University and institute laboratories that study manipulation need a bench-top robot arm with seven axes, proportioned like a human arm. People steer it by hand controllers or let learned programs run it, often for hours, and record what it does. Laboratories buy such arms by public tender, usually in pairs, so price counts: this is a middle-priced product. The tender asks for standard mounting faces and published ratings.

The arm stands upright on a bench in a dry room. Only a power supply, a stop button and a host computer may stand beside it. No cable may show along the arm, where it would snag. An outside stop button must cut the drives even if one switch fails. When power goes, the arm may sink but must not fall freely. Full payload occurs in moves and short holds.

The maker is a precision-parts shop that neither cuts gears nor winds motors. Its smallest reamer is 2 mm.

| Need | Target or limit |
|---|---|
| Yearly volume | 1,000 |
| Payload at the tool face, any pose | 3 kg |
| Reach, shoulder axis to tool face | at least 550 mm |
| Mass | at most 4.8 kg |
| Joint speed | 180°/s at base, shoulder and upper-arm roll; 225°/s at the others |
| Repeatability | ±0.1 mm |
| Turn of base, upper arm and forearm | ±140° each |
| Elbow fold from straight | at least 110° |
| Hand | bends ±80°, tilts ±35° |
| Supply | 24 V DC, at most 150 W |
| Data | CAN and Ethernet |
| Bench mount | four M5 bolts on a 70 mm square |
| Base footprint, sockets included | at most 100 x 120 mm |
| Tool mount | ISO 9409-1-31.5-4-M5 |

# The design

**What the arm must hold**

1. *Lengths.* I make the upper arm 310 mm, the forearm 270 mm and the hand 49 mm, so the reach is 629 mm. The extra over 550 mm goes into the links, which must hold drives and moving wires.

2. *Worst pose.* The worst case is the arm held level. The payload alone puts 3 x 9.81 x 0.629 = 18.5 N m on the shoulder. The arm's own weight brings this to an estimated 28 N m. At the elbow the payload gives 3 x 9.81 x 0.319 = 9.4 N m, about 11.5 with the forearm. The upper-arm roll sees the same 11.5 N m when the elbow is bent square. At the wrist the lever is 49 mm, which gives 1.4 N m.

**Seven drives from one recipe**

3. *Reducer.* Strain-wave gears have less backlash but cost too much for seven joints at this price. I choose bought planetary sets. A magnet on a rod brought back from each output lets the driver board read the output as well as the motor, so the gears' backlash is measured.

4. *Motor.* Bought frameless outer-rotor motors put the air gap far out in a small drum. Motor torque times ratio, before losses, compares with rating and need as follows:

| Joints | Drum, mm | Motor x ratio, N m | Rated | Needed |
|---|---|---|---|---|
| J1, J2 | Ø62 x 65 | 0.8 x 51 = 40.8 | 32 | 28 at J2 |
| J4 | Ø57 x 54 | 0.45 x 48.9 = 22 | 16 | 11.5 |
| J3 | Ø44 x 59 | 0.3 x 96 = 28.8 | 15 | 11.5 |
| J5, J7 | Ø44 x 45 | 0.19 x 36 = 6.8 | 6, if the gears reach 88 % efficiency | 1.4 |
| J6, through a link | Ø44 x 45 | 6.8 at the crank | 3 at the worst angle | 1.4 |

   The short Ø44 drive can't do J3's work: 6.8 is less than 11.5. The Ø57 drive could, but its motor and gears weigh about 60 g more. J3 therefore gets the small drum with a third gear stage and a longer motor.

5. *Bearings.* A crossed roller bearing at each output takes tilting as well as thrust. J7's drum also pivots on two 10 x 19 x 5 ball bearings for the tilt.

**Shoulder and elbow that don't hang on one side**

6. J2 and J4 could carry the arm on one flange, but then one bearing takes all the sideways tilt. I hang each drum between two plates and give the arm two forks. One is screwed to the output; the other runs in a 15 x 21 x 4 bearing in the rear cover. Its journal slips in and is bonded, so no press force passes through the balls.

7. Lugs on the drive plates stop the fork's leg about 1° beyond the controller's limits.

**Rolling the upper arm with wires inside**

8. J3 sits near the shoulder and turns the elbow through a hollow Ø15 steel shaft. A drive at the elbow would leave no length for a wire coil. Around the slim shaft, the harness lies in loose turns.

9. The shaft's outer bearing stands on two spine bars, each 21 x 4 mm. In the lifting plane these are two thin leaves: 2 x 21 x 4³/12 = 224 mm⁴. Both forks therefore run on as stays 32 mm deep and 2.5 mm thick: 2 x 2.5 x 32³/12 = 13,650 mm⁴.

**A slim wrist**

10. J6 and J7 cross at one point. A J6 drum on its own axis would start beside J7's drum, at 22 mm, and end 67 mm out. I put J6 133 mm back in the forearm. A 26 mm crank and a 123 mm steel link push a lug 31 mm from the pivot. The ears that hold the wrist then reach only 27.8 mm out. The price is a torque that changes with angle, and play in two bushes. At −43° of tilt the link pulls only 9.3 mm from the pivot, so 0.03 mm of play in each bush would shift the tool face 2 x 0.03 x 49/9.3 = 0.32 mm. Each bush is therefore gauged once it is pressed in, and gets a pin that leaves 0.01 mm; a bush that no pin fits so closely is changed.

**Wires that turn inside the arm**

11. Slip rings at every joint would cost more and put sliding contacts in the supply and data lines. No joint needs endless turning, so one chain of supply and CAN wires runs from drive to drive. It rolls in a loop at J1, winds in flat spirals at J2, J4 and J5, and coils round J3's shaft.

12. J1's loop bends tightly while it moves. Between the column's Ø65 room and the bracket's Ø38 neck it rolls on a radius of about 6 mm, four wire diameters. That lead is robot wire.

**A base that holds the controller**

13. J1 stands inside a Ø72 column. The power and controller boards stand behind it in a moulded housing. A separate control box would take the bench space that the brief denies.

14. The stop button has two contacts, each opening its own switch in series. Braking energy goes into a resistor on the base plate. A driver without supply shorts its motor's phases, which brakes the fall.

**Making 1,000 a year**

- Skeleton: 6061-T6, turned or milled, and anodised. Casting would save little, since the bearing seats need machining anyway. Output flanges, ears, crank, wrist cap, cheek hub and J1's stop block are 7075-T6.
- Rotor shafts, J3's shaft and the wrist link: 42CrMo4.
- Shells: PC-ABS, moulded in halves that part on the arm's mid-plane. Walls are 2 to 2.3 mm with 0.6° of draft. Ribs locate them on the skeleton, and one screw holds each half; the shoulder halves also have a bonded pin at the tip.
- Elbow discs and window: cut from polycarbonate sheet.
- Dowels over 2 mm are pressed. Those of 2 mm are bonded, as a press hole would need a reamer below 2 mm.
- Bought: motors, reducers, bearings, seals, magnets, connectors, pins and screws.

**Assembly and service**

1. Build and close each drive on the bench, with its outgoing lead plugged in. J4's cover gets its screws only in step 5, through the idler plate.
2. Fit J1 into the column from below, then the plate, boards and connector housing.
3. Add the bracket, J2 between its plates, and the drive fork.
4. Build J3 with its shaft, spine bars and elbow carrier; join it to J2 with the idler fork.
5. Add J4, J5 and their forks in the same way, then the forearm frame with J6 and the wrist.
6. Let the bearing bonds cure for a day, then close the shells; wet retaining compound would craze them.

For service, the shells unscrew, the shoulder's once their pins are cut, and a puller parts the idler bonds.

**Check against the brief**

- Payload: met on rated torque with the load at the tool face. With its centre 100 mm further out, J6 needs 3 x 9.81 x 0.149 = 4.4 N m. That is over its worst-angle rating of 3, though under its peak of 7. J6 needs a longer motor, or the buyer's yes to a published limit for 3 kg of 3/(3 x 9.81) = 0.10 m from the pivot.
- Reach: met, 629 mm against 550.
- Mass: missed. I estimate 5.24 kg, 0.44 over. Taking that much out of the drives and skeleton would cost torque and stiffness, so I must ask the buyer: may the arm weigh 5.24 kg? Without a yes it can't be released.
- Speed: missed in the heaviest lifts, otherwise to be tested. J3's motor must turn fastest, 30 x 96 = 2,880 rpm. When J2 and J4 lift the full load together, the 150 W cap holds them below the speeds asked for. I must ask the buyer for a larger supply or for slower lifts at full load.
- Repeatability: to be tested. At −43° of tilt, the worst place, bush play shows as 2 x 0.01 x 49/9.3 = 0.11 mm when the load reverses, or ±0.05 mm. How soon wear opens the bushes has to be tested too. At J2, 0.1 mm over 629 mm is only 0.009°; whether the output encoder holds that must be worked out.
- Turns: met, ±157° at the base and ±160° at both rolls, against ±140°.
- Elbow: met, 125° against 110°.
- Hand: met, bend ±90° against ±80°, tilt −43° to 58° against ±35°.
- Supply: 24 V is met, and 150 W rests on a cap in the controller, which has to be tested. Lifting at full load and speed would take 28 x 3.14 = 88 W at J2 and 11.5 x 3.93 = 45 W at J4, about 165 W at 80 % gear efficiency, before motor losses. The controller therefore slows all joints together when the draw of the whole arm, tool included, nears 150 W. With J2's loss of 17 W, such a lift runs at (150 − 17)/165 = 0.8 of full speed at best, and at (150 − 17 − 48)/165 = 0.5 while the tool takes its full 24 x 2 = 48 W.
- Data: met, CAN on the inlet plug and Ethernet on an RJ45 jack.
- Bench mount and tool mount: met, four holes for M5 bolts on a 70 mm square, and ISO 9409-1's four M5 threads on a 31.5 mm circle.
- Published ratings: open. J5's and J7's hang on the gears' efficiency, so every drive has to be measured first.
- Footprint: met, 80 x 106 mm against 100 x 120.
- No cable outside: missed at the wrist, where a short bow of black wires shows between the ears. Before release a soft boot from the forearm to J7's drum must enclose it; its room at full tilt and bend has to be worked out, and its drag on J6 tested. The model still lacks this boot.
- Stop with one failed switch: two in series; to be tested.
- Sinking: to be tested. J2 loses an estimated 17 W holding 28 N m, so with shorted phases it sinks at about 17/28 = 0.6 rad/s, or 35°/s. I leave out brakes to save mass.
- Price, and machine time for 1,000 a year: not costed, which must be done before release.

Two more weak spots remain. The motors are uncooled, so their thermistors cut short a long hold at full load; how warm they get over hours of work is still to be worked out. J1's lead wears first, after an estimated 300,000 full sweeps or more; a flexing test must set when it is replaced.

design.py (build123d, millimetres) builds the pieces and their assembly, and ends with product, the parts list, where each made piece names the folder of its shop programs. Its other words: bodies: what moves as one, the first standing still; joins: how the copies of a body hold; joints: a tree, each at 0 in the pose drawn; loops: pins that close a linkage; couples: gears, screws, belts and cables; cables: drawn only; order: each copy with the way it comes from, and how far; show: about six seconds of the product at work; stands: false if it is held, hung or bolted down; mounted: what a wall, door or bench holds; yearly: how many are made in a year; spec: the ratings, loads, sizes and flows of such a product; drives: what moves each axis; tools: tool points with their payload; unit: two parts of one bought reducer or screw; tolerances: datums, sizes and fits that matter, by piece. Part 1 of 4:

FILE: design.py
"""Seven-axis research arm: an aluminium skeleton with seven planetary drives, under moulded shells."""

import functools
import math
from dataclasses import dataclass, replace

from build123d import *


# Each link has its own frame: z along the link, x toward the belly (the inside of the elbow),
# y along the shoulder axis. Bending joints are driven on +y and idle on -y.

# ---------------------------------------------------------------- sizes

SHOULDER_HEIGHT, UPPER_ARM, FOREARM, CUP_RIM, TOOL_FACE = 138, 310, 270, 43, 49
J1_ANGLE, J2_ANGLE, J4_ANGLE, J7_ANGLE = -90, 30, 125, 25
J1_RANGE, J2_RANGE, ROLL_RANGE, J4_RANGE, J6_RANGE, J7_RANGE = (-157, 157), (-100, 105), (-160, 160), (-60, 125), (-43, 58), (-90, 90)
OVERTRAVEL = 2  # degrees at most from the controller's limit to the stop

LEAD_IN, RUNNING_GAP, SLIP, PRESS, TIGHT, PILOT_HEIGHT = 0.3, 0.5, 0.04, 0.09, 0.02, 1.5  # PRESS for ring gears and bushes of nylon, TIGHT for pins
REGISTER, BEARING_GRIP, JOURNAL, BOND = 0.06, 0.01, 0.006, 0.02  # play of a drive in its seat; interference of an outer ring (M7) and of an inner one (k5); room for retaining compound
IDLER_FLOAT = 0.1  # an idler's journal slips into its bearing and is bonded with this end float, so that neither a press nor the stack of the fork loads the balls
PITCH = {1.6: 0.35, 2: 0.4, 2.5: 0.45, 3: 0.5, 4: 0.7, 5: 0.8}
CLEARANCE = {1.6: 1.8, 2: 2.4, 2.5: 2.9, 3: 3.4, 4: 4.5, 5: 5.5}
CAP_HEAD = {2: 3.8, 2.5: 4.5, 3: 5.5, 4: 7}
HEX_KEY = {1.6: (1.5, 0.9), 2: (1.5, 1.3), 2.5: (2, 1.5), 3: (2.5, 2), 4: (3, 2.5)}  # cap head, countersunk head
DOWEL_PLAY = 0.06  # in the piece that slips over a pair of dowels; twice this in a reducer's output
STOP_PIN, LONG_STOP_PIN = 4, 14  # hardened

# Drives: z = 0 is the bearing cap's face, the body lies toward -z, the cable notch looks along +x. Insides
CAP, CAP_SPIGOT, CROSS_ROLLER, COVER, CARRIER_TOP = 3, 0.8, 5, 2, 2
BEARING_BACK = CAP + CAP_SPIGOT + CROSS_ROLLER
CARRIER_SPIGOT, CARRIER_FLANGE, BELL, MAGNET, SEAL = 2.5, 1.2, 1.2, 1.5, 2.5
DRIVER_D, DRIVER_T, DRIVER_SCREW_R, ENCODER_GAP, CABLE_NOTCH, ENCODER_ROD = 35, 1, 14.5, 2, 14, 2
CAP_SCREW_ANGLES, COVER_SCREW_ANGLES, RADIAL_SCREW_ANGLES, SIX = (90, 210, 330), (45, 135, 225, 315), (90, 270), tuple(range(0, 360, 60))
RADIAL_SCREW_BACK, CARRIER_THREAD, MOUNT_DOWEL_ANGLES, OUTPUT_DOWEL_ANGLES = 5.5, 7.6, (15, 165), (30, 150)
EDGE_SOCKET, MIDDLE_SOCKET, MOTOR_PADS = 14.8, -7.5, 14.8  # x of the mouths and pads on a driver board
MOTOR_PAD_PITCH, PLUG_HEIGHT, ENCODER_RING, RING_SPIGOT = 1.6, 1, (10, 16), 0.8
RING_SENSOR_R = ENCODER_RING[1] / 2 + 0.5  # beside the ring's rim its field turns in the board's plane: 41 mT along the radius, 54 across
OUTPUT_MAGNET, MAGNET_CUP, MAGNET_POCKET = 3, (4, 3, 3), (3.05, 1)  # the cup: across, and its sleeve on the rod across and long; its pocket: across, deep
SUN_SHANK, SUN_BORE, RING_GEAR_RIM, CARRIER_WEB, STAGE_PLATE, GEAR_GAP = 4.4, 2.5, 2, 1.6, 1, 0.3
LEAD_CHANNEL, LEAD_GROOVE, CHANNEL_ROUND, CHANNEL_DEPTH, LEAD_WAY = 14.6, 12, 8.2, 1.4, 6.6  # the motor lead's way in a housing's bore: wide at the guard, wide before it
GUARD_LENGTH, GUARD_WALL, GUARD_WEB, GUARD_PROUD, GUARD_RAIL, GUARD_FLAP, GUARD_GAP = 10.5, 0.8, 1.1, 1, 0.7, (7.6, 10), 0.5
DRUM_SCREW_ANGLES, GREASE_PORT_Z, RING_SCREW_Z = (105, 195), 6.3, 19  # the elbow drum's set screws: two plug its bearing's grease ports, two bear on its ring gear

# Base
PLATE_WIDTH, PLATE_BACK, PLATE_T, PLATE_CORNER, PLATE_CHAMFER, BOLT_SQUARE = 80, 55, 4, 4, 0.5, 70
COLUMN_D, COLUMN_TOP, LOOP_ROOM_D, J1_FACE, LEDGE, FOOT_CIRCLE = 72, 88, 65, 73, 4, 67
FOOT_SCREW_ANGLES = (30, 150, 210, 330)
FOOT_NOTCH, CABLE_DOOR, LOOP_DOOR = (10, 4), (20, 13), (14, 4.6)  # wide, high
HOOD_WIDTH, HOOD_TOP, HOOD_ARCH, HOOD_FLARE, HOOD_WALL = 58, 84, 26, 4, 2
HOOD_SCREWS_AT = ((21, 11, 28.5), (11, 71.5, 33.5))  # x, z, and y of the spot face on the column
INLET_Z, LAMP_Z, SERVICE_PORT, NETWORK_Z = 15, 46, (-15, 56), 38
CONTROLLER_SIZE, CONTROLLER_Z, CONTROLLER_Y, CONTROLLER_HOLES = (51, 40), 46, 49, ((21.5, 6), (-21.5, 16), (21.5, -16))
POWER_SIZE, POWER_AT, POWER_HOLES, BOARD_T, SPACER = (30, 42), (11.5, 37.4, 44), ((11.5, 8), (11.5, -8)), 1.6, 1.5
POWER_SOCKETS = {"inlet": (6.2, 55.6), "resistor": (20.5, 23.5), "arm": (19, 23.5), "controller": (17.2, 52)}  # x and z of their mouths, which look down; the last two lie behind the board
CONTROLLER_SOCKET, RESISTOR_AT, RESISTOR_TAB = 16.3, (-3, 45.5, PLATE_T), 1.3
NETWORK_JACK, JACK_OVERHANG = (21.5, 16.6, 14), 1.3  # RJ45: deep, wide, high
JACK_PEGS = (10.94, 11.43, 3.25)  # RJ45 jack HR911105A: behind its mouth, apart, across
JACK_RELIEF_Y = CONTROLLER_Y - BOARD_T - NETWORK_JACK[2] - 0.2
J1_LUG_AT, J1_LUG_HALF, J1_LUG_R, STOP_BLOCK_T, STOP_BLOCK_GRIP = 60, 6, 28.5, 5.5, 11  # the lug's place and half width are angles
LOOP_DOOR_Z, LOOP_DOOR_DEPTH = J1_FACE + LEDGE + LOOP_DOOR[1] / 2 + 0.4, 5

# Shoulder
BRACKET_FOOT, BRACKET_TOP, SIDE_PLATE_WIDTH, SIDE_PLATE_T, ZERO_MARK = 89, 114.5, 41, 4, 5
BRACKET_SCREWS_AT, BRACKET_FLOOR = (15, (93, 108)), 90
BRACKET_NECK = 38  # slimmer than J1's flange, so that the harness' loop rolls on a radius of four wires
BRACKET_FRONT = [(21.5, BRACKET_TOP), (25.5, 102, 30), (38, 90)]  # x, z, radius
BRACKET_BACK = [(-38, 97), (-34, 103.5, 8), (-26, 107, 12), (-21.5, BRACKET_TOP)]
STOP_SCREWS_AT, BRACKET_SLOT, BRACKET_SLOT_Z = (26.3, 3.6), (16, 3.2, 3), 93.5  # radius, across; wide, high, deep
J2_STOP, J4_STOP, LUG_HEIGHT = (25, 28.5, 57), (22.5, 28, 46), 4  # two lugs on the drive plate stop the fork's leg: from radius, to radius, and their far ends' angle from the leg
RISER_Y, WIRE_GROOVE, IDLER_BORE = -26.5, (6.4, 2), 11
J2_SPIRAL_R, J4_SPIRAL_R, SPIRAL_DEPTH, SPIRAL_WALL, SPIRAL_POST = 23.5, 17.5, 2.3, 1.5, 6  # the pocket in an idler fork where the harness winds up

# Upper arm
FORK_T, FORK_R, FORK_HALF, FORK_STEP, FORK_INNER, J3_FACE, J3_SEAT_HEIGHT, J3_REGISTER = 4, 22, 16, (35, 46), (31, 36), 115, 20, 6
SPINE_WIDTH, SPINE_T, SPINE_X, SPINE_SCREW_Y, SPINE_TOP = 21, 4, 21, 5.5, 220.5
STAY_T, STAY_SCREW_X, SEAM_SEAT_CORNER = 2.5, 9, ((SPINE_X, 14), (FORK_HALF - 1.5, FORK_INNER[0]))  # both forks run on as stays, which hold the seam bearing in the plane of lifting
SEAM_SEAT, SHAFT_D, SHAFT_BORE, SHAFT_FLANGE, SHAFT_TOP, CROSS_PIN_Z = (211, 228), 15, 10, 4, 262, 257
SEAM_SEAT_LIP = (8, 3.1)  # wide, and the radius at its root
SEAT_SCREWS_AT, SPINE_FOOT_SCREW_Z, SPINE_TOP_SCREW_Z, WIRE_DOOR_Z, J3_STOP_R = (10.5, (J3_FACE + 2.5, J3_FACE + 14.5)), (J3_FACE + 4, J3_FACE + 16), 216, 198, 17.5
DOOR_BUSH, IDLER_BUSH, RISER_BUSH = (5.4, 7, 3.6), (9.6, IDLER_BORE, 8.5), (6.4, 8, 17)  # the nylon bushes that the wires pass: bore, outside, length
CLIP, CLIP_WAY = (4.2, 8, 6), 2.5  # a wire clip: high, wide, long; and how far its wires lie over its foot

# Elbow and rear forearm
ELBOW_PLATE_T, CARRIER_HALF, CARRIER_Z, CARRIER_SCREWS_AT = 3, 14, (243, 271), (9, (248, 266))
ELBOW_FORK_R, ELBOW_FORK_NECK, ELBOW_FORK_HALF, ELBOW_FORK_STEP, ELBOW_FORK_INNER = 19, 13, 15, (31, 42), (26, 30.5)
J5_FACE, J5_SEAT, J5_SEAT_HALF, J5_SEAT_SCREWS_AT, ELBOW_FORK_TOP = 90, (76, 98), 25, (11, (80, 92.5)), 96.8
CASSETTE_R, CASSETTE_Z, CASSETTE_DOOR, J5_TOOTH_HALF, J5_TOOTH_TOP = (26.5, 28.5), (97, 103), (110, 26), 6, 105.5  # the wall round J5's spiral; its door's place and half width and its stop tooth's are angles
J5_SEAT_CORNER = ((J5_SEAT_HALF, 14), (ELBOW_FORK_HALF + 1.5, ELBOW_FORK_INNER[0]))

# Front forearm
HUB_BLOCK, HUB_Z, LEG_T, LEG_SCREW_X, LEG_SCREW_Z = (27, 30), (106, 113), 7, 9.5, 109.5
HUB_NECK, HUB_LID, LID_SLOT = 27, (103.3, 105.8), (24, 6.4, (-17, 0))  # the slot: long, wide, place
J6_AT, HUB_CHAMFER = (16, 1.5, 137), 1
FRAME_HALF, FRAME_TOP, FRAME_BACK, FRAME_DRUM, EAR_SCREW_Y, EAR_SCREW_Z, EAR_DOWEL_Z, EAR_ROOT = 15, 231, -17, 43.6, 9.7, (211, 219.5), (206, 224.5), (203, 230)
CRANK_R, CRANK_ARM_T, LINK_T, LINK_WIDTH, LINK_EYE, LINK_LENGTH, LINK_PIN = 26, 4.5, 3, 7, 4.4, 123, 4
LINK_BOWS = ((23, 7), (102, -6.5))  # along, across
LINK_BOSS, PIN_HEAD, PIN_PLAY = 1.5, (6, 1), 0.1  # the wrist's eye is thicker, and hides its pin's head

# Wrist and hand
LUG_AT, LUG_SIZE, LUG_ROOT, J7_CLOCK = (24, -19.5), 7, 3, -30  # y, z of the link's pin
WRIST_RIM_ANGLES, WRIST_FLAT = (30, 90, 150, 210, 270), (20.5, 21)  # the flats under the ears: from the axis, long
EAR_SWING = {"outer": (235.5, 244.5), "inner": (240, 249)}  # z from and to
TOOL_WIRE_WAY, CHEEK_FLOOR, CHEEK_HUB, CHEEK_HUB_BORE = 4.2, 1.2, (24, 0.8, 1), 6.8  # the hub: across, skirt, web
TOOL_FUSE, TOOL_FUSE_AT = (10.2, 3), (3.5, 2.5)
EAR_R, EAR_INNER, EAR_T, EAR_ROOT_T, EAR_ROUND, EAR_FLOOR, TRUNNION_D, TRUNNION_FLOAT = 12, 22.8, 5, 4, 1.5, 1, 10, 0.1
EAR_WAIST = {"drive": (6.8, 242, 10), "idler": (-0.2, 244, 6)}  # y, z, radius; the idler cheek swings into the hollow
DRIVE_CHEEK, IDLER_CHEEK, CHEEK_OUTSIDE, CHEEK_ROUND = (15, 11.5), (13.5, 10.5), 27.5, 1  # round end's radius, half width
CUP_D, CUP_BORE, CUP_BACK, CUP_FLOOR, CHEEK_SCREW_X, CUP_SCREW_Z, TOOL_NOTCH = 42, 34, 31, 1.5, 6, 37, (9, 5)
TOOL_D, TOOL_CIRCLE, TOOL_CENTRE, TOOL_PIN = 40, 31.5, 20, 5  # ISO 9409-1-31.5-4-M5

# Shells
WALL, SILVER_WALL, DRAFT, CROWN, RIB = 2, 2.3, 0.6, 1.5, 1.2
ROLL_SEAM_UPPER, ROLL_SEAM_FORE, UPPER_SEAM_GAP, FORE_SEAM_GAP = 230, 101.5, 0.6, 1
SHOULDER_CHEEK_R, SHOULDER_HALF, SHOULDER_TAPER, SHOULDER_BEVEL, SHOULDER_MOUTH = 32.5, 46, 0.016, 5.5, 37.3
ELBOW_CHEEK_R, ELBOW_FACE_R, ELBOW_HALF, ELBOW_RIM, ELBOW_MOUTH, DISC_D, DISC_T = 31, 22, 40.3, 35.3, 30.8, 34, 0.5
WINDOW_Z, WINDOW_SIZE, LINK_NOTCH = 199, (16, 7), (18, 7, 218)  # x, wide, z of its end
# Rows: z, belly x, belly half width, belly edge x, half width, ridge x, fall behind the ridge, back edge x, back half width, back x
SHOULDER_ROWS = [(-60, 60, 30, 50, 46.96, -34, 2, -44, 30, -56), (6, 60, 30, 50, 45.9, -30, 2, -42, 30, -54), (36, 60, 30, 50, 45.42, -3, 2, -23, 29, -34.3), (215, 60, 30, 50, 42.56, -3, 2, -21.5, 27, -32.4)]
UPPER_ROWS = [(40, 42.4, 18, 25.5, 42.8, -3, 2, -22, 27.3, -31.7), (80, 42, 18, 24.5, 42.2, -3, 2, -21.6, 26.9, -31.3), (128, 41.5, 17.5, 22.5, 41.4, -3, 2, -21.2, 26.4, -30.8), (140, 40.2, 17.5, 22, 41.2, -3, 2, -21, 26.2, -30.7),
              (180, 34.2, 18.5, 20.5, 40.4, -3, 1.9, -20.7, 25.8, -30.1), (230, 29.2, 21, 19, 38.2, -3, 0.8, -20, 25.5, -28), (255, 28, 22, 18, 37.8, -3, 0.7, -19.5, 25.5, -27.2)]
NECK_ROWS = [(205, 30.2, 21, 19.5, 38.6, -3, 0.8, -20.3, 25.5, -28.7), (315, 25.8, 21, 17.3, 36.8, -3, 0.8, -19, 25.5, -25.6)]
# Rows: z, belly x, belly half width, belly edge x, half width, back edge x, back half width, back x
REAR_ROWS = [(6, 23.5, 30, 17, 37.6, -19, 29, -25.5), (20, 22, 30, 15.5, 37.6, -19, 29, -25.7), (33, 21, 30, 14.5, 37.5, -19.3, 29, -26.5), (46, 25.2, 29, 17.5, 37.1, -20.3, 28.5, -27.8),
             (60, 30.8, 27.5, 22, 36.6, -21.7, 28, -29.5), (80, 32.7, 26.5, 24, 35.6, -23.5, 27, -31.8), (102, 33.8, 26, 25, 34.5, -25, 26, -33.5), (126, 34.4, 25, 25.5, 33.2, -25.5, 25, -34.2)]
FRONT_ROWS = [(78, 32.8, 26.7, 24, 35.7, -24, 26.7, -32.2), (102, 33.8, 26, 25, 34.5, -25, 26, -33.5), (125, 34.2, 24.7, 25.5, 33, -25.5, 24.7, -34.1), (150, 33, 22.8, 25, 31.1, -25, 22.8, -33),
              (190, 29.8, 19.8, 22.8, 27.8, -22.8, 19.8, -29.8), (238, 26.2, 16.5, 20, 24, -20, 16.5, -26.2), (264, 24.2, 14.7, 18.5, 22, -18.5, 14.7, -24.2)]
# Side outlines: x, z, corner radius
SHOULDER_SCOOP = [(-SHOULDER_CHEEK_R, 6, 30), (-21.3, 34.5, 22), (-60, 98)]
SHOULDER_EDGE = [(46, 56), (10, 81.5, 12), (-2, 157), (-8, 195)]
SHOULDER_TIP, SILVER_EDGE = (156, -0.7), 5.5  # z of the silver shell's slanted end at x = 0, and its slope; width of its edge's bevel
BELLY_SCOOP = [(33, 65.8), (35.8, 73, 12), (60, 96)]
NECK_EDGE = [(20.5, 262.5, 20), (12.5, 275, 9), (-1, 277.8, 20), (-14.5, 279.6, 30), (-26, 287), (-40, 287)]
COVER_EDGE = [(45, 196), (16, 190.5, 24), (-30.5, 111, 6), (-45, 106.5)]
COVER_END = [(-45, 231), (0, 241, 90), (45, 231)]
SHELL_SCREWS_AT = {"shoulder": (0, 0), "shoulder idler": (0, -12), "upper": (13, 93), "neck": (0, 252), "rear": (0, 60), "front": (0, 110), "cover": (0, 212)}  # x, z
TONGUES_AT, TONGUE, RIB_PLAY = {"front": (9.5, 171), "cover": (-10, 180)}, 3, 0.15  # x, z where a rib's tongue enters the forearm frame
FINGERS_AT = {"shoulder": ((), (59,)), "upper": ((120, 200), (100, 165)), "neck": ((237,), (237,)), "rear": ((68,), (48, 68)), "front": ((120, 165), ()), "cover": ((201,), (160, 212))}  # z on the belly, z on the back
FINGER_STEP, FINGER_REACH, TIP_PIN_AT, TIP_PIN = 7, 2.5, (-10, 140), 2  # the right half's fingers lie a step further; a bonded pin holds each silver tip on the black shell

X, Y, Z = Vector(1, 0, 0), Vector(0, 1, 0), Vector(0, 0, 1)
LEFT, RIGHT = 1, -1  # the driven side, +y, and the idler side


# ---------------------------------------------------------------- sketches and features

def spot(origin, z=Z, x=None):
    return Location(Plane(origin, x_dir=x, z_dir=z))


def level(z):
    return Plane.XY.offset(z)


def flank(y):
    """A sketch plane with x across and z up; it extrudes toward -y."""
    return Plane.XZ.offset(-y)


def front(x):
    """A sketch plane with y across and z up; it extrudes toward +x."""
    return Plane.YZ.offset(x)


def polar(r, angle):
    return r * math.cos(math.radians(angle)), r * math.sin(math.radians(angle))


def circle_of(d, angles, z=0):
    return tuple(Pos(*polar(d / 2, a), z) for a in angles)


def shifted(corners, by, closed=True):
    """The corners of a polygon whose sides have all moved to their left."""
    ways = [(b - a).normalized() for a, b in zip(corners, corners[1:] + corners[:1])][:None if closed else -1]
    pairs = zip(ways[-1:] + ways, ways) if closed else zip(ways[:1] + ways, ways + ways[-1:])
    return [p + Z.cross(u + v) * (by / (1 + u.dot(v))) for p, (u, v) in zip(corners, pairs)]


def outline(points, inset=0):
    """A face through corners (x, y) or (x, y, radius), drawn in by inset."""
    if sum(a[0] * b[1] - a[1] * b[0] for a, b in zip(points, points[1:] + points[:1])) < 0:
        points = points[::-1]
    corners, bends = shifted([Vector(*p[:2]) for p in points], inset), []
    for before, p, after, given in zip(corners[-1:] + corners, corners, corners[1:] + corners[:1], points):
        u, v = (p - before).normalized(), (after - p).normalized()
        turn = math.atan2(u.cross(v).Z, u.dot(v))
        r = max(given[2] - math.copysign(1, turn) * inset, 0.3) if len(given) > 2 else 0
        run = r * math.tan(abs(turn) / 2)
        bends.append((p - u * run, p + (v - u).normalized() * r * (1 / math.cos(turn / 2) - 1), p + v * run) if r else (p,))
    edges = []
    for bend, following in zip(bends, bends[1:] + bends[:1]):
        edges += [Edge.make_three_point_arc(*bend)] if len(bend) > 1 else []
        edges += [Edge.make_line(bend[-1], following[0])] if (bend[-1] - following[0]).length > 1e-5 else []
    return Face(Wire(edges))


def oblong(x0, x1, y0, y1, r=0):
    return [(x, y, r) if r else (x, y) for x, y in ((x0, y0), (x1, y0), (x1, y1), (x0, y1))]


def keyhole(r, half, length, blend, corner):
    """A round end about the origin, on a leg that runs to y = length."""
    with BuildSketch() as sketch:
        Circle(r, mode=Mode.ADD)
        with Locations((0, length / 2)):
            Rectangle(2 * half, abs(length))
        fillet(sketch.vertices().filter_by(lambda v: abs(abs(v.X) - half) < 1e-6 and abs(v.Y) < r), blend)
        fillet(sketch.vertices().filter_by(lambda v: abs(v.Y - length) < 1e-6), corner)
    return sketch.sketch


def slot(length, width, at, turn=0):
    with BuildSketch() as sketch:
        with Locations(at):
            SlotOverall(length, width, rotation=turn)
    return sketch.sketch


def wedge(angle, half_angle):
    return outline([(0, 0), polar(COLUMN_D, angle - half_angle), polar(COLUMN_D, angle + half_angle)])


def lugged_hub(hub_r, lug_r, angle, half_angle, root=2.2):
    """A round hub with a stop lug that points along angle."""
    with BuildSketch() as sketch:
        add(wedge(angle, half_angle))
        Circle(lug_r, mode=Mode.INTERSECT)
        Circle(hub_r)
        fillet(sketch.vertices().filter_by(lambda v: abs(math.hypot(v.X, v.Y) - hub_r) < 1e-6 and (Vector(v) - Vector(*polar(hub_r, angle))).length < hub_r), root)
    return sketch.sketch


def lug_half_angle(travel, pin_r):
    return 180 - travel - OVERTRAVEL - math.degrees(math.asin(STOP_PIN / 2 / pin_r))


def chamfered(profile):
    """The corners (r, z) of a turned profile; a third figure breaks that corner."""
    points = []
    for before, p, after in zip(profile[-1:] + profile, profile, profile[1:] + profile[:1]):
        here = Vector(*p[:2])
        points += [tuple(here + (Vector(*q[:2]) - here).normalized() * p[2])[:2] for q in (before, after)] if len(p) > 2 else [p]
    return points


def half_section(profile):
    return Plane.XZ * Face(Wire.make_polygon(chamfered(profile)))


def peg(place, d, height, shoulder_d=0, shoulder=0):
    """A pilot or journal with its lead-in, standing on place; a shoulder may come first."""
    root = [(shoulder_d / 2, 0), (shoulder_d / 2, shoulder), (d / 2, shoulder)] if shoulder else [(d / 2, 0)]
    return place * Solid.revolve(half_section([(0, 0), *root, (d / 2, height, LEAD_IN), (0, height)]), 360, Axis.Z)


@dataclass(frozen=True)
class Hole:
    """Its mouth is at place, and it runs along -z. how: drill, tap, ream, face (a flat floor), open (milled out) or bore (an H7 seat)."""
    place: Location
    d: float
    depth: float
    how: str = "drill"
    through: bool = False
    sink: float = 0  # a 90 degree countersink of this diameter
    recess: tuple = ()  # a counterbore: diameter, depth

    @property
    def drill(self):
        return round(self.d - PITCH[self.d], 2) if self.how == "tap" else self.d

    @property
    def drilled(self):
        return self.depth + (0 if self.through else {"tap": 1.5 * PITCH.get(self.d, 0), "ream": 0.6}.get(self.how, 0))

    def solid(self):
        r, core = self.d / 2, self.drill / 2
        mouth = [(self.sink / 2, 1), (self.sink / 2, 0), (r, r - self.sink / 2)] if self.sink else [(r, 0)]
        mouth = [(self.recess[0] / 2, 0), (self.recess[0] / 2, -self.recess[1]), (r, -self.recess[1])] if self.recess else mouth
        foot = [(r, -self.depth), (core, -self.depth)] if core < r and not self.through else []
        point = 0 if self.through or self.how in ("bore", "face") else core * math.tan(math.radians(20))
        end = [(r if self.through else core, -self.drilled), (0, -self.drilled - point)]
        return self.place * Rot(0, 0, 20) * Solid.revolve(half_section([(0, mouth[0][1]), *mouth, *foot, *end]), 360, Axis.Z)


def pierce(*lists):
    for hole in (hole for holes in lists for hole in holes):
        add(hole.solid(), mode=Mode.SUBTRACT)


def seat(place, d, depth, through=False):
    """An H7 bore with its lead-in."""
    return [Hole(place, d, depth, "bore" if d >= 8 else "ream", through, d + 2 * LEAD_IN)]


class Fasteners:
    def at(self, frame):
        return replace(self, places=tuple(frame * p for p in self.places))

    def on(self, hand):
        return replace(self, places=tuple(p for p in self.places if p.position.Y * hand > 0))


@dataclass(frozen=True)
class Screws(Fasteners):
    """Equal screws. A place is the middle of the face that the head bears on, or a countersunk head's top."""
    head: str  # Cap, Countersunk, Set, or Shell (countersunk, and locked by a patch: liquid thread lock would craze the shells)
    m: float
    length: float
    places: tuple

    @property
    def piece(self):
        return f"{self.head} screw M{self.m:g}x{self.length:g}" + (", nylon patch" if self.head == "Shell" else ", thread lock")

    def heads(self, grip, sunk=0):
        """The holes in the piece that the heads bear on; cap heads lie sunk below its face."""
        if self.head != "Cap":
            return [Hole(p, CLEARANCE[self.m], grip, through=True, sink=round(2.24 * self.m + 0.05, 1)) for p in self.places]
        recess = (math.ceil(2 * CAP_HEAD[self.m] + 0.5) / 2, sunk) if sunk else ()
        return [Hole(p * Pos(0, 0, sunk), CLEARANCE[self.m], grip + sunk, through=True, recess=recess) for p in self.places]

    def passing(self, start, thickness):
        return [Hole(p * Pos(0, 0, -start), CLEARANCE[self.m], thickness, through=True) for p in self.places]

    def tapped(self, grip, through=0):
        depth = through or round(self.length - grip + 1.5 * PITCH[self.m] + 0.05, 1)
        return [Hole(p * Pos(0, 0, -grip), self.m, depth, "tap", bool(through)) for p in self.places]


@dataclass(frozen=True)
class Dowels(Fasteners):
    """Equal pins. A place lies on the joint's face, and the pin stands out of it by out."""
    d: float
    length: float
    out: float
    places: tuple

    @property
    def piece(self):
        return f"Dowel {self.d:g}x{self.length:g}"

    @property
    def join(self):
        return "press" if self.d > 2 else "glue"  # no reamer is under 2

    def tight(self, start=0, through=0):
        """The holes that hold them."""
        return [Hole(p * Pos(0, 0, -start), self.d + (BOND if self.join == "glue" else -TIGHT), through or self.length - self.out - start + 0.2, "ream", bool(through)) for p in self.places]

    def loose(self, through=0):
        """The holes in the piece that slips over them."""
        return [Hole(p * (Pos(0, 0, through) if through else Rot(180, 0, 0)), self.d + DOWEL_PLAY, through or self.out + 0.2, "ream", bool(through)) for p in self.places]


def midway(screws_at):
    return screws_at[0], [sum(screws_at[1]) / 2]


def from_both_sides(y, x, heights):
    return tuple(spot((dx, hand * y, z), hand * Y) for hand in (LEFT, RIGHT) for dx in (-x, x) for z in heights)


# ---------------------------------------------------------------- the four sizes of drive

@dataclass(frozen=True)
class Size:
    name: str
    d: float
    length: float
    nose: float  # the output flange stands so far before the cap
    cross_roller: tuple  # bore, outside
    gear_end: float
    air_gap: float
    stack: float
    stator_bore: float
    slots: int  # the larger motors have more, and so narrower poles, whose flux the rotor's thin yoke can carry
    rotor_bearing: tuple  # bore, outside, width
    idler_bearing: tuple
    room: float  # from the driver board's back to the cover's outside
    skirt: float
    circle: float
    m: float
    mount_angles: tuple
    output_circle: float
    output_m: float
    pilot: float
    rod: float
    output_dowel: tuple  # long, standing out
    module: float
    stages: tuple  # from the motor to the output: the sun's teeth, and how many planets

    poles = property(lambda k: k.slots * 7 // 6)
    bore = property(lambda k: k.cross_roller[1])
    gear_d = property(lambda k: k.bore - 2)
    flange_d = property(lambda k: k.cross_roller[0] + 3)
    back = property(lambda k: k.length - COVER)
    board = property(lambda k: k.length - k.room)
    bell_back = property(lambda k: k.board - DRIVER_T - ENCODER_GAP - MAGNET)
    stator_front = property(lambda k: k.gear_end + 4)
    stator_back = property(lambda k: k.bell_back - BELL - 0.7)
    hub_front = property(lambda k: k.bell_back - 4.3)
    guard_back = property(lambda k: k.bell_back + GUARD_GAP + GUARD_WALL)
    ring_d = property(lambda k: k.gear_d - 2 * RING_GEAR_RIM)
    ratio = property(lambda k: round(math.prod(1 + k.ring_d / (k.module * teeth) for teeth, _ in k.stages), 3))
    face_width = property(lambda k: (k.gear_end - GEAR_GAP - BEARING_BACK - CARRIER_WEB) / len(k.stages) - STAGE_PLATE)
    small_m = property(lambda k: 1.6 if k.m == 2 else k.m)
    web = property(lambda k: k.nose + CARRIER_TOP)

    def cap_screws(self):
        return Screws("Countersunk", self.small_m, 6 if self.m == 2 else 8, circle_of(self.circle, CAP_SCREW_ANGLES))

    def mount_screws(self, head, length, grip):
        return Screws(head, self.m, length, circle_of(self.circle, self.mount_angles, grip))

    def cover_screws(self, plate=0):
        places = tuple(spot((*polar(self.circle / 2, a), -self.length - plate), -Z) for a in COVER_SCREW_ANGLES)
        return Screws("Countersunk", self.small_m, 6 if self.m == 2 else 10, places)

    def radial_screws(self):
        return Screws("Countersunk", self.m, 10, tuple(spot((*polar(self.d / 2 - 0.2, a), RADIAL_SCREW_BACK - self.length), polar(1, a)) for a in RADIAL_SCREW_ANGLES))

    def board_screws(self):
        return Screws("Cap", 2, 4, circle_of(2 * DRIVER_SCREW_R, (90, 270), DRIVER_T - self.board))

    def output_screws(self, head, length, grip):
        return Screws(head, self.output_m, length, circle_of(self.output_circle, SIX, self.nose + grip))

    def mount_dowels(self):
        return Dowels(self.m, 10, 2.5, circle_of(self.circle, MOUNT_DOWEL_ANGLES))

    def output_dowels(self):
        return Dowels(self.output_m, *self.output_dowel, circle_of(self.output_circle, OUTPUT_DOWEL_ANGLES, self.nose))


LARGE = Size("Large", 62, 65, 4.5, (40, 51), 29, 43, 13, 22, 24, (8, 16, 5), (15, 21, 4), 8.6, 5, 55.5, 2.5, (*SIX, 150, 270), 31, 4, 20, 48, (14, 3.5), 0.5, ((12, 3), (18, 3)))  # 51:1
MEDIUM = Size("Medium", 57, 54, 3.5, (35, 46), 23, 38, 9, 20, 24, (8, 16, 5), (15, 21, 4), 8.6, 2, 50.5, 2.5, SIX, 28, 3, 16, 36, (12, 3), 0.4, ((14, 3), (20, 3)))  # 48.9:1
SMALL = Size("Small", 44, 45, 1, (25, 36), 19, 28, 7, 15, 12, (6, 12, 4), (10, 15, 3), 6, 1.5, 39.6, 2, SIX, 20, 2.5, 12, 30, (8, 2), 0.4, ((15, 3), (15, 3)))  # 36:1
LONG = replace(SMALL, name="J3", length=59, gear_end=28, stack=12, rod=45, module=0.5, stages=((12, 3), (20, 4), (20, 5)))  # 96:1; the small drum, with room for a third stage and a longer motor
SIZES = (LARGE, MEDIUM, SMALL, LONG)
SEAM_BEARING, HUB_BEARING, PIVOT_BEARING, LINK_BUSH = (SHAFT_D, 28, 7), (25, 32, 4), (TRUNNION_D, 19, 5), (LINK_PIN + 0.01, 5.5, LINK_T)  # each link bush is gauged once pressed in, and gets a pin that leaves 0.01

# ---------------------------------------------------------------- frames

BASE = Location()
UPPER = Pos(0, 0, SHOULDER_HEIGHT) * Rot(0, J2_ANGLE, 0)
FORE = UPPER * Pos(0, 0, UPPER_ARM) * Rot(0, J4_ANGLE, 0)
WRIST = FORE * Pos(0, 0, FOREARM)
HAND = WRIST * Rot(0, J7_ANGLE, 0)

# The J6 linkage: the crank points to -y, and the link crosses the forearm to the lug on +y.
LINK_X = J6_AT[0] + RUNNING_GAP


def crank_way(j6):
    span = Vector(0, *LUG_AT).rotate(Axis.X, j6) + Vector(0, -J6_AT[1], FOREARM - J6_AT[2])
    return span.normalized().rotate(Axis.X, math.degrees(math.acos((CRANK_R ** 2 + span.length ** 2 - LINK_LENGTH ** 2) / (2 * CRANK_R * span.length))))


LUG_PIN, CRANK_PIN = Vector(LINK_X, LUG_AT[0], FOREARM + LUG_AT[1]), Vector(LINK_X, *J6_AT[1:]) + crank_way(0) * CRANK_R
CRANK = FORE * spot(J6_AT, X, crank_way(0))
LINK = FORE * spot(CRANK_PIN, X, LUG_PIN - CRANK_PIN)

# Where each drive lies in the link that carries it, and its output in the link that it turns
J1_IN, J1_OUT = spot((0, 0, J1_FACE), Z, Y), spot((0, 0, J1_FACE), Z, X)
J2_IN, J2_OUT = spot((0, LARGE.length / 2, SHOULDER_HEIGHT), Y, -Z), spot((0, LARGE.length / 2, 0), Y, Z)
J3_IN, J3_OUT = spot((0, 0, J3_FACE), Z, -Y), spot((0, 0, J3_FACE), Z, X)
J4_IN, J4_OUT = spot((0, MEDIUM.length / 2, UPPER_ARM), Y, -Z), spot((0, MEDIUM.length / 2, 0), Y, Z)
J5_IN, J5_OUT = spot((0, 0, J5_FACE), Z, -Y), spot((0, 0, J5_FACE), Z, X)
J6_IN, J6_OUT = spot(J6_AT, X, -Z), Location()
J7_SEAT = spot((0, SMALL.length / 2, 0), Y, -Z)
J7_IN, J7_OUT = J7_SEAT * Rot(0, 0, J7_CLOCK), spot((0, SMALL.length / 2, 0), Y, Z)

SIDE_PLATE_OUT = LARGE.length / 2 + SIDE_PLATE_T
ELBOW_PLATE_OUT = MEDIUM.length / 2 + ELBOW_PLATE_T
FORK_Y = LARGE.length / 2 + LARGE.nose
DRIVE_CHEEK_Y, IDLER_CHEEK_Y = SMALL.length / 2 + SMALL.nose, SMALL.length / 2 + RUNNING_GAP
FRAME_FRONT, FRAME_REAR, LEG_Y = J6_AT[0] - CAP, J6_AT[0] - SMALL.back, HUB_BLOCK[1] / 2 + LEG_T
CRANK_TOP = RUNNING_GAP + LINK_T + RUNNING_GAP + CRANK_ARM_T
HEAD_RECESS, CHEEK_POCKET = PIN_HEAD[1] + 2 * PIN_PLAY, CHEEK_OUTSIDE - IDLER_CHEEK_Y - CHEEK_FLOOR
PIVOT_X, LUG_FACE, STAY_Y = EAR_INNER + EAR_T - EAR_FLOOR - PIVOT_BEARING[2], J6_AT[0] - LINK_BOSS, FORK_INNER[0] + STAY_T
BACK_ROOT_OUT, BELLY_ROOT_OUT, BELLY_ROOT_IN = EAR_ROOT_T - FRAME_BACK, 23.4, LINK_X + LINK_T + RUNNING_GAP

# ---------------------------------------------------------------- screws and pins, each in its link's frame

FOOT_SCREWS = Screws("Countersunk", 3, 10, tuple(spot((*polar(FOOT_CIRCLE / 2, a), 0), -Z) for a in FOOT_SCREW_ANGLES))
HOOD_SCREWS = [Screws("Shell", 2.5, length, tuple(spot((hand * x, PLATE_BACK, z), Y) for hand in (1, -1))) for (x, z, _), length in zip(HOOD_SCREWS_AT, (30, 25))]
CONTROLLER, POWER_BOARD = spot((0, CONTROLLER_Y, CONTROLLER_Z), -Y, X), spot(POWER_AT, Y, -X)
POWER_SCREWS = Screws("Cap", 2.5, 6, tuple(POWER_BOARD * Pos(x, y, BOARD_T) for x, y in POWER_HOLES))
RESISTOR_SCREW = Screws("Cap", 3, 5, (Pos(*RESISTOR_AT) * Pos(0, 0, RESISTOR_TAB),))
J1_MOUNT = LARGE.mount_screws("Countersunk", 12, LEDGE).at(J1_IN)
J1_OUTPUT = LARGE.output_screws("Cap", 25, BRACKET_FLOOR - J1_FACE - LARGE.nose).at(J1_OUT)
BRACKET_SCREWS = Screws("Countersunk", 3, 10, from_both_sides(SIDE_PLATE_OUT, *BRACKET_SCREWS_AT))
STOP_BLOCK = Pos(0, 0, BRACKET_FOOT) * Rot(0, 0, J1_LUG_AT + 180 + J1_ANGLE)
STOP_SCREWS = Screws("Cap", 3, 16, tuple(STOP_BLOCK * Pos(STOP_SCREWS_AT[0], hand * STOP_SCREWS_AT[1], STOP_BLOCK_GRIP) for hand in (1, -1)))
J2_MOUNT = LARGE.mount_screws("Countersunk", 12, SIDE_PLATE_T).at(J2_IN)
J2_BACK = LARGE.cover_screws(SIDE_PLATE_T).at(J2_IN)
J2_OUTPUT = LARGE.output_screws("Countersunk", 16, FORK_T).at(J2_OUT)
SEAT_SCREWS = Screws("Countersunk", 4, 16, from_both_sides(FORK_INNER[1], *SEAT_SCREWS_AT))
J3_MOUNT = SMALL.mount_screws("Cap", 12, 5).at(J3_IN)
J3_OUTPUT = SMALL.output_screws("Cap", 12, SHAFT_FLANGE).at(J3_OUT)
SPINE_FOOT_SCREWS, SPINE_TOP_SCREWS = (Screws("Countersunk", 3, 10, tuple(spot((way * (SPINE_X + SPINE_T), y, z), way * X) for way in (1, -1) for y in (-SPINE_SCREW_Y, SPINE_SCREW_Y) for z in heights))
                                       for heights in (SPINE_FOOT_SCREW_Z, (SPINE_TOP_SCREW_Z,)))
STAY_SCREWS = Screws("Countersunk", 3, 10, from_both_sides(STAY_Y, STAY_SCREW_X, (SPINE_TOP_SCREW_Z,)))
CARRIER_SCREWS = Screws("Countersunk", 3, 10, from_both_sides(ELBOW_PLATE_OUT, *CARRIER_SCREWS_AT))
J4_MOUNT = MEDIUM.mount_screws("Countersunk", 10, ELBOW_PLATE_T).at(J4_IN)
J4_BACK = MEDIUM.cover_screws(ELBOW_PLATE_T).at(J4_IN)
DRUM_SCREWS = Screws("Set", 3, 5, tuple(spot((*polar(r, a), -z), polar(1, a)) for r, z in ((MEDIUM.d / 2 - 0.2, GREASE_PORT_Z), ((MEDIUM.gear_d + PRESS) / 2 + 5, RING_SCREW_Z)) for a in DRUM_SCREW_ANGLES))
J4_OUTPUT = MEDIUM.output_screws("Countersunk", 16, FORK_T).at(J4_OUT)
J5_SEAT_SCREWS = Screws("Countersunk", 3, 10, from_both_sides(ELBOW_FORK_INNER[1], *J5_SEAT_SCREWS_AT))
J5_MOUNT = SMALL.mount_screws("Cap", 12, 5).at(J5_IN)
J5_OUTPUT = SMALL.output_screws("Cap", 25, 17).at(J5_OUT)
LEG_SCREWS = Screws("Cap", 3, 12, from_both_sides(LEG_Y, LEG_SCREW_X, (LEG_SCREW_Z,)))
J6_OUTPUT = SMALL.output_screws("Countersunk", 16, CRANK_TOP - SMALL.nose)
BACK_EAR_SCREWS = Screws("Countersunk", 3, 10, tuple(spot((-BACK_ROOT_OUT, y, z), -X) for y in (-EAR_SCREW_Y, EAR_SCREW_Y) for z in EAR_SCREW_Z))
BELLY_EAR_SCREWS = Screws("Countersunk", 3, 16, tuple(spot((BELLY_ROOT_OUT, -EAR_SCREW_Y, z), X) for z in EAR_SCREW_Z))
WRIST_CAP_SCREWS = SMALL.mount_screws("Cap", 5, -2)
WRIST_RIM_SCREWS = replace(SMALL.cap_screws(), places=circle_of(SMALL.circle, WRIST_RIM_ANGLES))
J7_OUTPUT = SMALL.output_screws("Countersunk", 12, CHEEK_OUTSIDE - DRIVE_CHEEK_Y).at(J7_OUT)
CHEEK_SCREWS = Screws("Countersunk", 2.5, 8, from_both_sides(CHEEK_OUTSIDE, CHEEK_SCREW_X, (CUP_SCREW_Z,)))
CUP_SCREWS = Screws("Countersunk", 2.5, 8, tuple(spot((*polar(CUP_D / 2 - 0.25, a), CUP_SCREW_Z), polar(1, a)) for a in COVER_SCREW_ANGLES))

BRACKET_DOWELS = Dowels(3, 8, 2, from_both_sides(LARGE.length / 2, *midway(BRACKET_SCREWS_AT)))
SEAT_DOWELS = Dowels(4, 10, 5, tuple(spot((0, FORK_INNER[0], z), Y) for z in SEAT_SCREWS_AT[1]))
CARRIER_DOWELS = Dowels(3, 8, 2.8, from_both_sides(MEDIUM.length / 2, *midway(CARRIER_SCREWS_AT)))
J5_SEAT_DOWELS = Dowels(3, 8, 4, from_both_sides(ELBOW_FORK_INNER[0], *midway(J5_SEAT_SCREWS_AT))).on(LEFT)
BELLY_EAR_DOWELS = Dowels(2.5, 8, 4, tuple(spot((FRAME_FRONT, -EAR_SCREW_Y, z), X) for z in EAR_DOWEL_Z))
BACK_EAR_DOWELS = Dowels(2.5, 8, 3.5, tuple(spot((FRAME_BACK, hand * EAR_SCREW_Y, z), -X) for hand, z in zip((RIGHT, LEFT), EAR_DOWEL_Z)))
CUP_DOWELS = Dowels(2, 6, 2.2, from_both_sides(DRIVE_CHEEK_Y, IDLER_CHEEK[1] - 2.2, (CUP_BACK + 2.2,))).on(LEFT)
J3_STOP = Dowels(STOP_PIN, LONG_STOP_PIN, 4.5, (Pos(0, J3_STOP_R, SEAM_SEAT[1]),))
# The link is stopped short of both dead centres: its eye by this pin, and its other end by the belly ear's post
J6_STOP_WAY = crank_way(J6_RANGE[1] + OVERTRAVEL).rotate(Axis.X, -math.degrees((LINK_EYE + STOP_PIN / 2) / CRANK_R))
J6_STOP = Dowels(STOP_PIN, LONG_STOP_PIN, LINK_X + LINK_T - FRAME_FRONT, (spot(Vector(FRAME_FRONT, *J6_AT[1:]) + J6_STOP_WAY * CRANK_R, X),))
CROSS_PIN, CROSS_PIN_LENGTH, CRANK_PIN_LENGTH, LUG_PIN_LENGTH = 4, 24, 8, 10
TRUNNIONS = [spot((way * WRIST_FLAT[0], 0, 0), way * X) for way in (1, -1)]


# ---------------------------------------------------------------- shells: halves that part on y = 0 and are pulled along y

def row_at(rows, z):
    """The row at z: straight between few rows, else on curves that pass through them all and never overshoot."""
    k = max(i for i in range(len(rows) - 1) if i == 0 or rows[i][0] <= z)
    rates = [[(v - u) / (b[0] - a[0]) for u, v in zip(a, b)] for a, b in zip(rows, rows[1:])]
    slopes = [rates[0], *([2 * p * q / (p + q) if p * q > 0 else 0 for p, q in zip(a, b)] for a, b in zip(rates, rates[1:])), rates[-1]]
    h = rows[k + 1][0] - rows[k][0]
    t = (z - rows[k][0]) / h
    if len(rows) < 5:
        return [a + (b - a) * t for a, b in zip(rows[k], rows[k + 1])]
    return [(1 + 2 * t) * (1 - t) ** 2 * a + t * (1 - t) ** 2 * h * p + t * t * (3 - 2 * t) * b + t * t * (t - 1) * h * q for a, b, p, q in zip(rows[k], rows[k + 1], slopes[k], slopes[k + 1])]


def half_width(rows, z):
    return row_at(rows, z)[4]

def section(row, wall=0, below=0, slant=0):
    """Half a limb's outline: crowned belly, corner, side, corner, crowned back. It reaches below past the parting, and slant tips it about y."""
    z, belly, belly_half, belly_edge, half, *ridge, back_edge, back_half, back = row
    sides = [(belly_edge, half), (ridge[0], half), (back_edge, half - ridge[1])] if ridge else [(belly_edge, half), (back_edge, half)]
    corners = shifted([Vector(*p) for p in [(belly, 0), (belly - CROWN, belly_half), *sides, (back + CROWN, back_half), (back, 0)]], wall, closed=False)
    eases = (2, 2, 1.5, 4, 5) if ridge else (4, 4, 4, 4)
    lift = lambda p: Vector(p.X, p.Y, z + slant * p.X + (math.tan(math.radians(-DRAFT)) * 1.3 * p.Y if slant else 0))
    ends = [Vector(corners[0].X, -below), Vector(corners[-1].X, -below)]
    runs = []
    for before, p, after, ease in zip(corners, corners[1:], corners[2:], eases):
        back_by, on_by = (min(ease, 0.42 * (q - p).length) for q in (before, after))
        runs.append([p + (before - p).normalized() * back_by, p, p + (after - p).normalized() * on_by])
    crown = lambda end, corner: Vector(end.X + 0.25 * (corner.X - end.X), corner.Y / 2)
    curves = [[ends[0], crown(ends[0], runs[0][0]), runs[0][0]]]
    for run, following in zip(runs, runs[1:]):
        curves += [run, [run[-1], following[0]]]
    curves += [runs[-1], [runs[-1][-1], crown(ends[1], runs[-1][-1]), ends[1]], ends[::-1]]
    return Wire([Edge.make_bezier(*map(lift, c)) if len(c) > 2 else Edge.make_line(*map(lift, c)) for c in curves])


def limb(rows, wall=0):
    """The half limb through rows; with wall, the room inside it, which runs 1 past the parting and, with more than four rows, 1 further at each end."""
    below = 1 if wall else 0
    if len(rows) > 4:
        count = round((rows[-1][0] - rows[0][0]) / 12)
        even = [row_at(rows, rows[0][0] - below + (rows[-1][0] - rows[0][0] + 2 * below) * k / count) for k in range(count + 1)]
        return Solid.make_loft([section(row, wall, below) for row in even])
    return Solid.make_loft([section(row, wall, below) for row in rows], ruled=True)


def tapered(points, inset=0, y0=-3, y1=52, draft=DRAFT):
    """A side outline drawn along y with draft."""
    return Solid.make_loft([(flank(y) * outline(points, inset + y * math.tan(math.radians(draft)))).outer_wire() for y in (y0, y1)], ruled=True)


def bevelled(points, depth, width, inset=0):
    """A side outline of the shoulder shell, drafted, with a bevel where it comes up to the cheek's face."""
    cheek = lambda under: Plane((0, SHOULDER_HALF - under, 0), X, (0, -1, -SHOULDER_TAPER))
    lean = SHOULDER_HALF * math.tan(math.radians(DRAFT))
    steps = [(cheek(SHOULDER_HALF + 6), -lean - 0.1), (cheek(depth + 0.4 * inset), 0), (cheek(0.4 * inset - 1.5), width * (1 + 1.5 / depth))]
    return Solid.make_loft([(plane * outline(points, by + inset)).outer_wire() for plane, by in steps], ruled=True)


def opening(x0, x1, points):
    return Solid.extrude(front(x0) * outline(points), X * (x1 - x0))


def rib(z, x0, x1, end, root=48):
    """A rib across the shell, from its side wall in to y = end."""
    lean = (root - end) * math.tan(math.radians(DRAFT))
    return Solid.make_loft([(flank(y) * outline(oblong(x0 - g, x1 + g, z - RIB / 2 - g, z + RIB / 2 + g))).outer_wire() for y, g in ((end, 0), (root, lean))], ruled=True)


def shaped_rib(z, side):
    """A rib through the corners (x, y), thinnest at its free end."""
    end, lean = min(y for _, y in side), math.tan(math.radians(DRAFT))
    return Solid.make_loft([Wire.make_polygon([(x, y, z + way * (RIB / 2 + (y - end) * lean)) for x, y in side]) for way in (-1, 1)], ruled=True)


def saddle(z, x0, x1, end, reach, finger=4):
    """A rib that lies on the skeleton's face y = end, with a finger down each of its sides x0 and x1."""
    half = lambda x, way: [(x + way * RIB_PLAY, end + RIB_PLAY), (x + way * (RIB_PLAY + 0.2), end - reach), (x + way * finger, end - reach), (x + way * (finger + 2), 48)]
    return shaped_rib(z, half(x0, -1)[::-1] + half(x1, 1))


def tongue(x, z):
    """A rib that lies on the forearm frame's side, with a tongue in a hole there."""
    half = [(TONGUE / 2 - 0.2, FRAME_HALF - 3), (TONGUE / 2, FRAME_HALF + RIB_PLAY), (3.5, FRAME_HALF + RIB_PLAY), (4, 48)]
    return shaped_rib(z, [(x - dx, y) for dx, y in half[::-1]] + [(x + dx, y) for dx, y in half])


def fingers(hand, rows, wall, shell):
    """Ribs that reach past the parting and lie inside the other half's wall, so that the two halves lock across the seam."""
    side = [(0.7, -FINGER_REACH), (1.8, -FINGER_REACH), (4.8, 48), (-1, 48), (-1, 0), (RIB_PLAY, 0), (RIB_PLAY + 0.1, 1 - FINGER_REACH)]
    ribs = []
    for column, inward, heights in zip((1, -1), (-1, 1), FINGERS_AT[shell]):
        for z in (z + FINGER_STEP * (hand == RIGHT) for z in heights):
            x = inward * (max(inward * row_at(rows, z + by)[column] for by in (-RIB / 2, RIB / 2)) + wall)
            ribs.append(shaped_rib(z, [(x + inward * s, y) for s, y in side]))
    return ribs


def tip_pin(d):
    x, z = TIP_PIN_AT
    return spot((x, half_width(UPPER_ROWS, z) - 2 * WALL, z), Y) * Solid.make_cone(d / 2 - 0.05, d / 2 + 0.05, 2 * WALL + 1)


def screw_boss(x, z, end, d=6):
    return spot((x, end, z), Y) * Solid.make_cone(d / 2, d / 2 + (48 - end) * math.tan(math.radians(DRAFT)), 48 - end)


def shell_screws(rows, length, left, right=None):
    places = (spot((x, hand * round(half_width(rows, z) - 0.3, 1), z), hand * Y) for hand, (x, z) in ((LEFT, SHELL_SCREWS_AT[left]), (RIGHT, SHELL_SCREWS_AT[right or left])))
    return Screws("Shell", 2.5, length, tuple(places))


SHOULDER_SHELL_SCREWS = shell_screws(SHOULDER_ROWS, 8, "shoulder", "shoulder idler")
UPPER_SHELL_SCREWS, NECK_SHELL_SCREWS, REAR_SHELL_SCREWS = shell_screws(UPPER_ROWS, 10, "upper"), shell_screws(NECK_ROWS, 16, "neck"), shell_screws(REAR_ROWS, 10, "rear")
FRONT_SHELL_SCREWS, COVER_SCREWS = shell_screws(FRONT_ROWS, 16, "front"), shell_screws(FRONT_ROWS, 16, "cover")


def tapped_for_shell(screws, face, through=0):
    return [hole for p in screws.places for hole in replace(screws, places=(p,)).tapped(abs(p.position.Y) - face, through)]


def handed(hand, outside, room, inside, locks, screws, end, marks=()):
    """One half's outer body with its fingers' tips, the room in it less its ribs and screw boss, and the pins and pads of the cavity."""
    x, y, z = screws.on(hand).places[0].position
    outside = outside.fuse(*(finger.split(flank(0.5), Keep.TOP) for finger in locks))
    room = room.cut(screw_boss(x, z, end), *inside, *locks)
    pin = spot((x, end, z), Y) * Solid.revolve(half_section([(0, 0), (1.45, 0), (1.7, abs(y) - end - 1.1), (2.8, abs(y) - end), (2.9, abs(y) - end + 2), (0, abs(y) - end + 2)]), 360, Axis.Z)
    return [shape if hand == LEFT else shape.mirror(Plane.XZ) for shape in (outside, room, pin, *marks)]


@functools.cache
def shoulder_shell(hand):
    r, tip, slope = SHOULDER_CHEEK_R, *SHOULDER_TIP
    cheek = [(r, 215), (r, -r, r), (-r, -r, r), *SHOULDER_SCOOP, (-60, 215)]
    ending = [section(row_at(SHOULDER_ROWS, 165), by, slant=slope).translate((0, 0, tip - 165 + rise)) for by, rise in ((0, -4.5), (SILVER_WALL - 0.7, 0))]
    barrel = Solid.make_loft([*(section(row) for row in SHOULDER_ROWS[:-1]), *ending], ruled=True)
    outside = barrel & bevelled(cheek, SHOULDER_BEVEL, SHOULDER_BEVEL) & bevelled([(46, -50), *SHOULDER_EDGE, (-70, 195), (-70, -50)], SILVER_WALL - 0.7, SILVER_EDGE)
    mouth = lambda top: [(-1, -70), (SHOULDER_MOUTH, -70), (SHOULDER_MOUTH, top - 6, 9), (20, top - 0.4, 60), (-1, top)]
    room = (limb(SHOULDER_ROWS, SILVER_WALL) & bevelled(cheek, SHOULDER_BEVEL, SHOULDER_BEVEL, SILVER_WALL)).fuse(opening(0, 70, mouth(48)), opening(-70, 0, mouth(38)))
    return handed(hand, outside, room, [saddle(31.5, -FORK_HALF, FORK_HALF, FORK_Y + FORK_T, 3), tip_pin(TIP_PIN - 0.2)], fingers(hand, SHOULDER_ROWS, SILVER_WALL, "shoulder"), SHOULDER_SHELL_SCREWS, FORK_Y + FORK_T)


@functools.cache
def upper_shell(hand):
    top, (x, z) = ROLL_SEAM_UPPER - UPPER_SEAM_GAP / 2, BELLY_SCOOP[0]
    outside = limb(UPPER_ROWS) & tapered([(-50, z + 8), (x - 11.5, z + 8), *BELLY_SCOOP, (60, top), (-50, top)])
    room = limb(UPPER_ROWS, WALL) & tapered([(-50, 20), (x + 0.2, 20), (x + 0.2, z + 0.23), *BELLY_SCOOP[1:], (60, 280), (-50, 280)], WALL)
    ribs = [saddle(111, -FORK_HALF, FORK_HALF, FORK_INNER[1], 3), saddle(182, -FORK_HALF, FORK_HALF, STAY_Y, 11.5, 30), saddle(223.5, -SPINE_X, SPINE_X, FORK_INNER[0], 22, 20)]
    return handed(hand, outside, room, ribs, fingers(hand, UPPER_ROWS, WALL, "upper"), UPPER_SHELL_SCREWS, FORK_INNER[1], [tip_pin(TIP_PIN)])


@functools.cache
def neck_shell(hand):
    foot = ROLL_SEAM_UPPER + UPPER_SEAM_GAP / 2
    outside = limb(NECK_ROWS) & tapered([(-40, foot), (36, foot), *NECK_EDGE])
    room = limb(NECK_ROWS, WALL) & tapered([(-45, 195), (53, 195), NECK_EDGE[0], (CARRIER_HALF + 2.9, 268.2), (CARRIER_HALF + 2.9, 330), (-45, 330)], WALL)
    return handed(hand, outside, room, [saddle(263, -CARRIER_HALF, CARRIER_HALF, ELBOW_PLATE_OUT, 3)], fingers(hand, NECK_ROWS, WALL, "neck"), NECK_SHELL_SCREWS, ELBOW_PLATE_OUT)


@functools.cache
def rear_shell(hand):
    lean = ELBOW_RIM * math.tan(math.radians(DRAFT))
    cheek = lambda wall, y0: spot((0, 0, 0), Y, -Z) * Solid.revolve(half_section([(0, y0), (ELBOW_CHEEK_R - wall + lean / 4, y0), (ELBOW_CHEEK_R - wall, ELBOW_RIM - 0.6 * wall), (ELBOW_FACE_R - 0.3 * wall, ELBOW_HALF - 1.2 * wall), (0, ELBOW_HALF - 1.2 * wall)]), 360, Axis.Z)
    outside = (limb(REAR_ROWS) & tapered(oblong(-50, 50, -20, ROLL_SEAM_FORE - FORE_SEAM_GAP / 2))).fuse(cheek(0, ELBOW_MOUTH - 4))
    mouth = lambda top: [(-1, -60), (ELBOW_MOUTH, -60), (ELBOW_MOUTH, top - 0.5, 3), (-1, top)]
    drum = spot((0, -1, 0), Y, -Z) * Solid.make_cone(MEDIUM.d / 2 + 0.9, MEDIUM.d / 2 + 0.55, ELBOW_MOUTH + 1)
    room = limb([(REAR_ROWS[0][0] + 3, *REAR_ROWS[0][1:]), *REAR_ROWS[1:]], WALL).fuse(cheek(WALL, ELBOW_MOUTH - 2), drum, opening(0, 60, mouth(36)), opening(-60, 0, mouth(20.5)))
    recess = spot((0, ELBOW_HALF - DISC_T, 0), Y) * Solid.make_cylinder(DISC_D / 2 + 0.2, 2)
    return handed(hand, outside, room, [saddle(86.5, -ELBOW_FORK_HALF, ELBOW_FORK_HALF, ELBOW_FORK_INNER[1], 4)], fingers(hand, REAR_ROWS, WALL, "rear"), REAR_SHELL_SCREWS, ELBOW_FORK_INNER[1], [recess])


@functools.cache
def front_shell(hand):
    foot = ROLL_SEAM_FORE + FORE_SEAM_GAP / 2
    outside = limb(FRONT_ROWS) & tapered([(-45, foot), (45, foot), *COVER_EDGE], 0.05)
    return handed(hand, outside, limb(FRONT_ROWS, WALL), [saddle(113.4, FRAME_BACK, FRAME_FRONT, LEG_Y, 2), tongue(*TONGUES_AT["front"])], fingers(hand, FRONT_ROWS, WALL, "front"), FRONT_SHELL_SCREWS, LEG_Y)


WINDOW_X = row_at(FRONT_ROWS, WINDOW_Z)[-1]
WINDOW = Pos(WINDOW_X + 0.5, 0, WINDOW_Z) * Rot(0, math.degrees(math.atan((row_at(FRONT_ROWS, WINDOW_Z + 1)[-1] - WINDOW_X))), 0) * spot((0, 0, 0), X, Y)


@functools.cache
def forearm_cover(hand):
    outside = limb(FRONT_ROWS) & tapered([*COVER_EDGE, *COVER_END], 0.05)
    (wide, high), (x, across, end) = WINDOW_SIZE, LINK_NOTCH
    pane = WINDOW * Solid.extrude(level(-20) * outline([(-1, -high / 2 - 0.1), (wide / 2, -high / 2), (wide / 2, high / 2), (-1, high / 2 + 0.1)]), Z * 24)
    notch = [tapered([(x - across / 2, 275), (x - across / 2, end, across / 2 - 0.4), (x + across / 2, end, across / 2 - 0.4), (x + across / 2, 275)], 0, 12, 52, -DRAFT)] if hand == LEFT else []
    return handed(hand, outside, limb(FRONT_ROWS, WALL).fuse(pane), [rib(WINDOW_Z, FRAME_BACK, FRAME_FRONT, FRAME_HALF + RIB_PLAY), tongue(*TONGUES_AT["cover"])], fingers(hand, FRONT_ROWS, WALL, "cover"), COVER_SCREWS, FRAME_HALF, notch)


def moulded(outside, *hollows):
    with BuildPart() as shell:
        add(outside)
        for hollow in hollows:
            add(hollow, mode=Mode.SUBTRACT)
    return shell.part


def make_shoulder_shell(hand):
    return moulded(*shoulder_shell(hand))
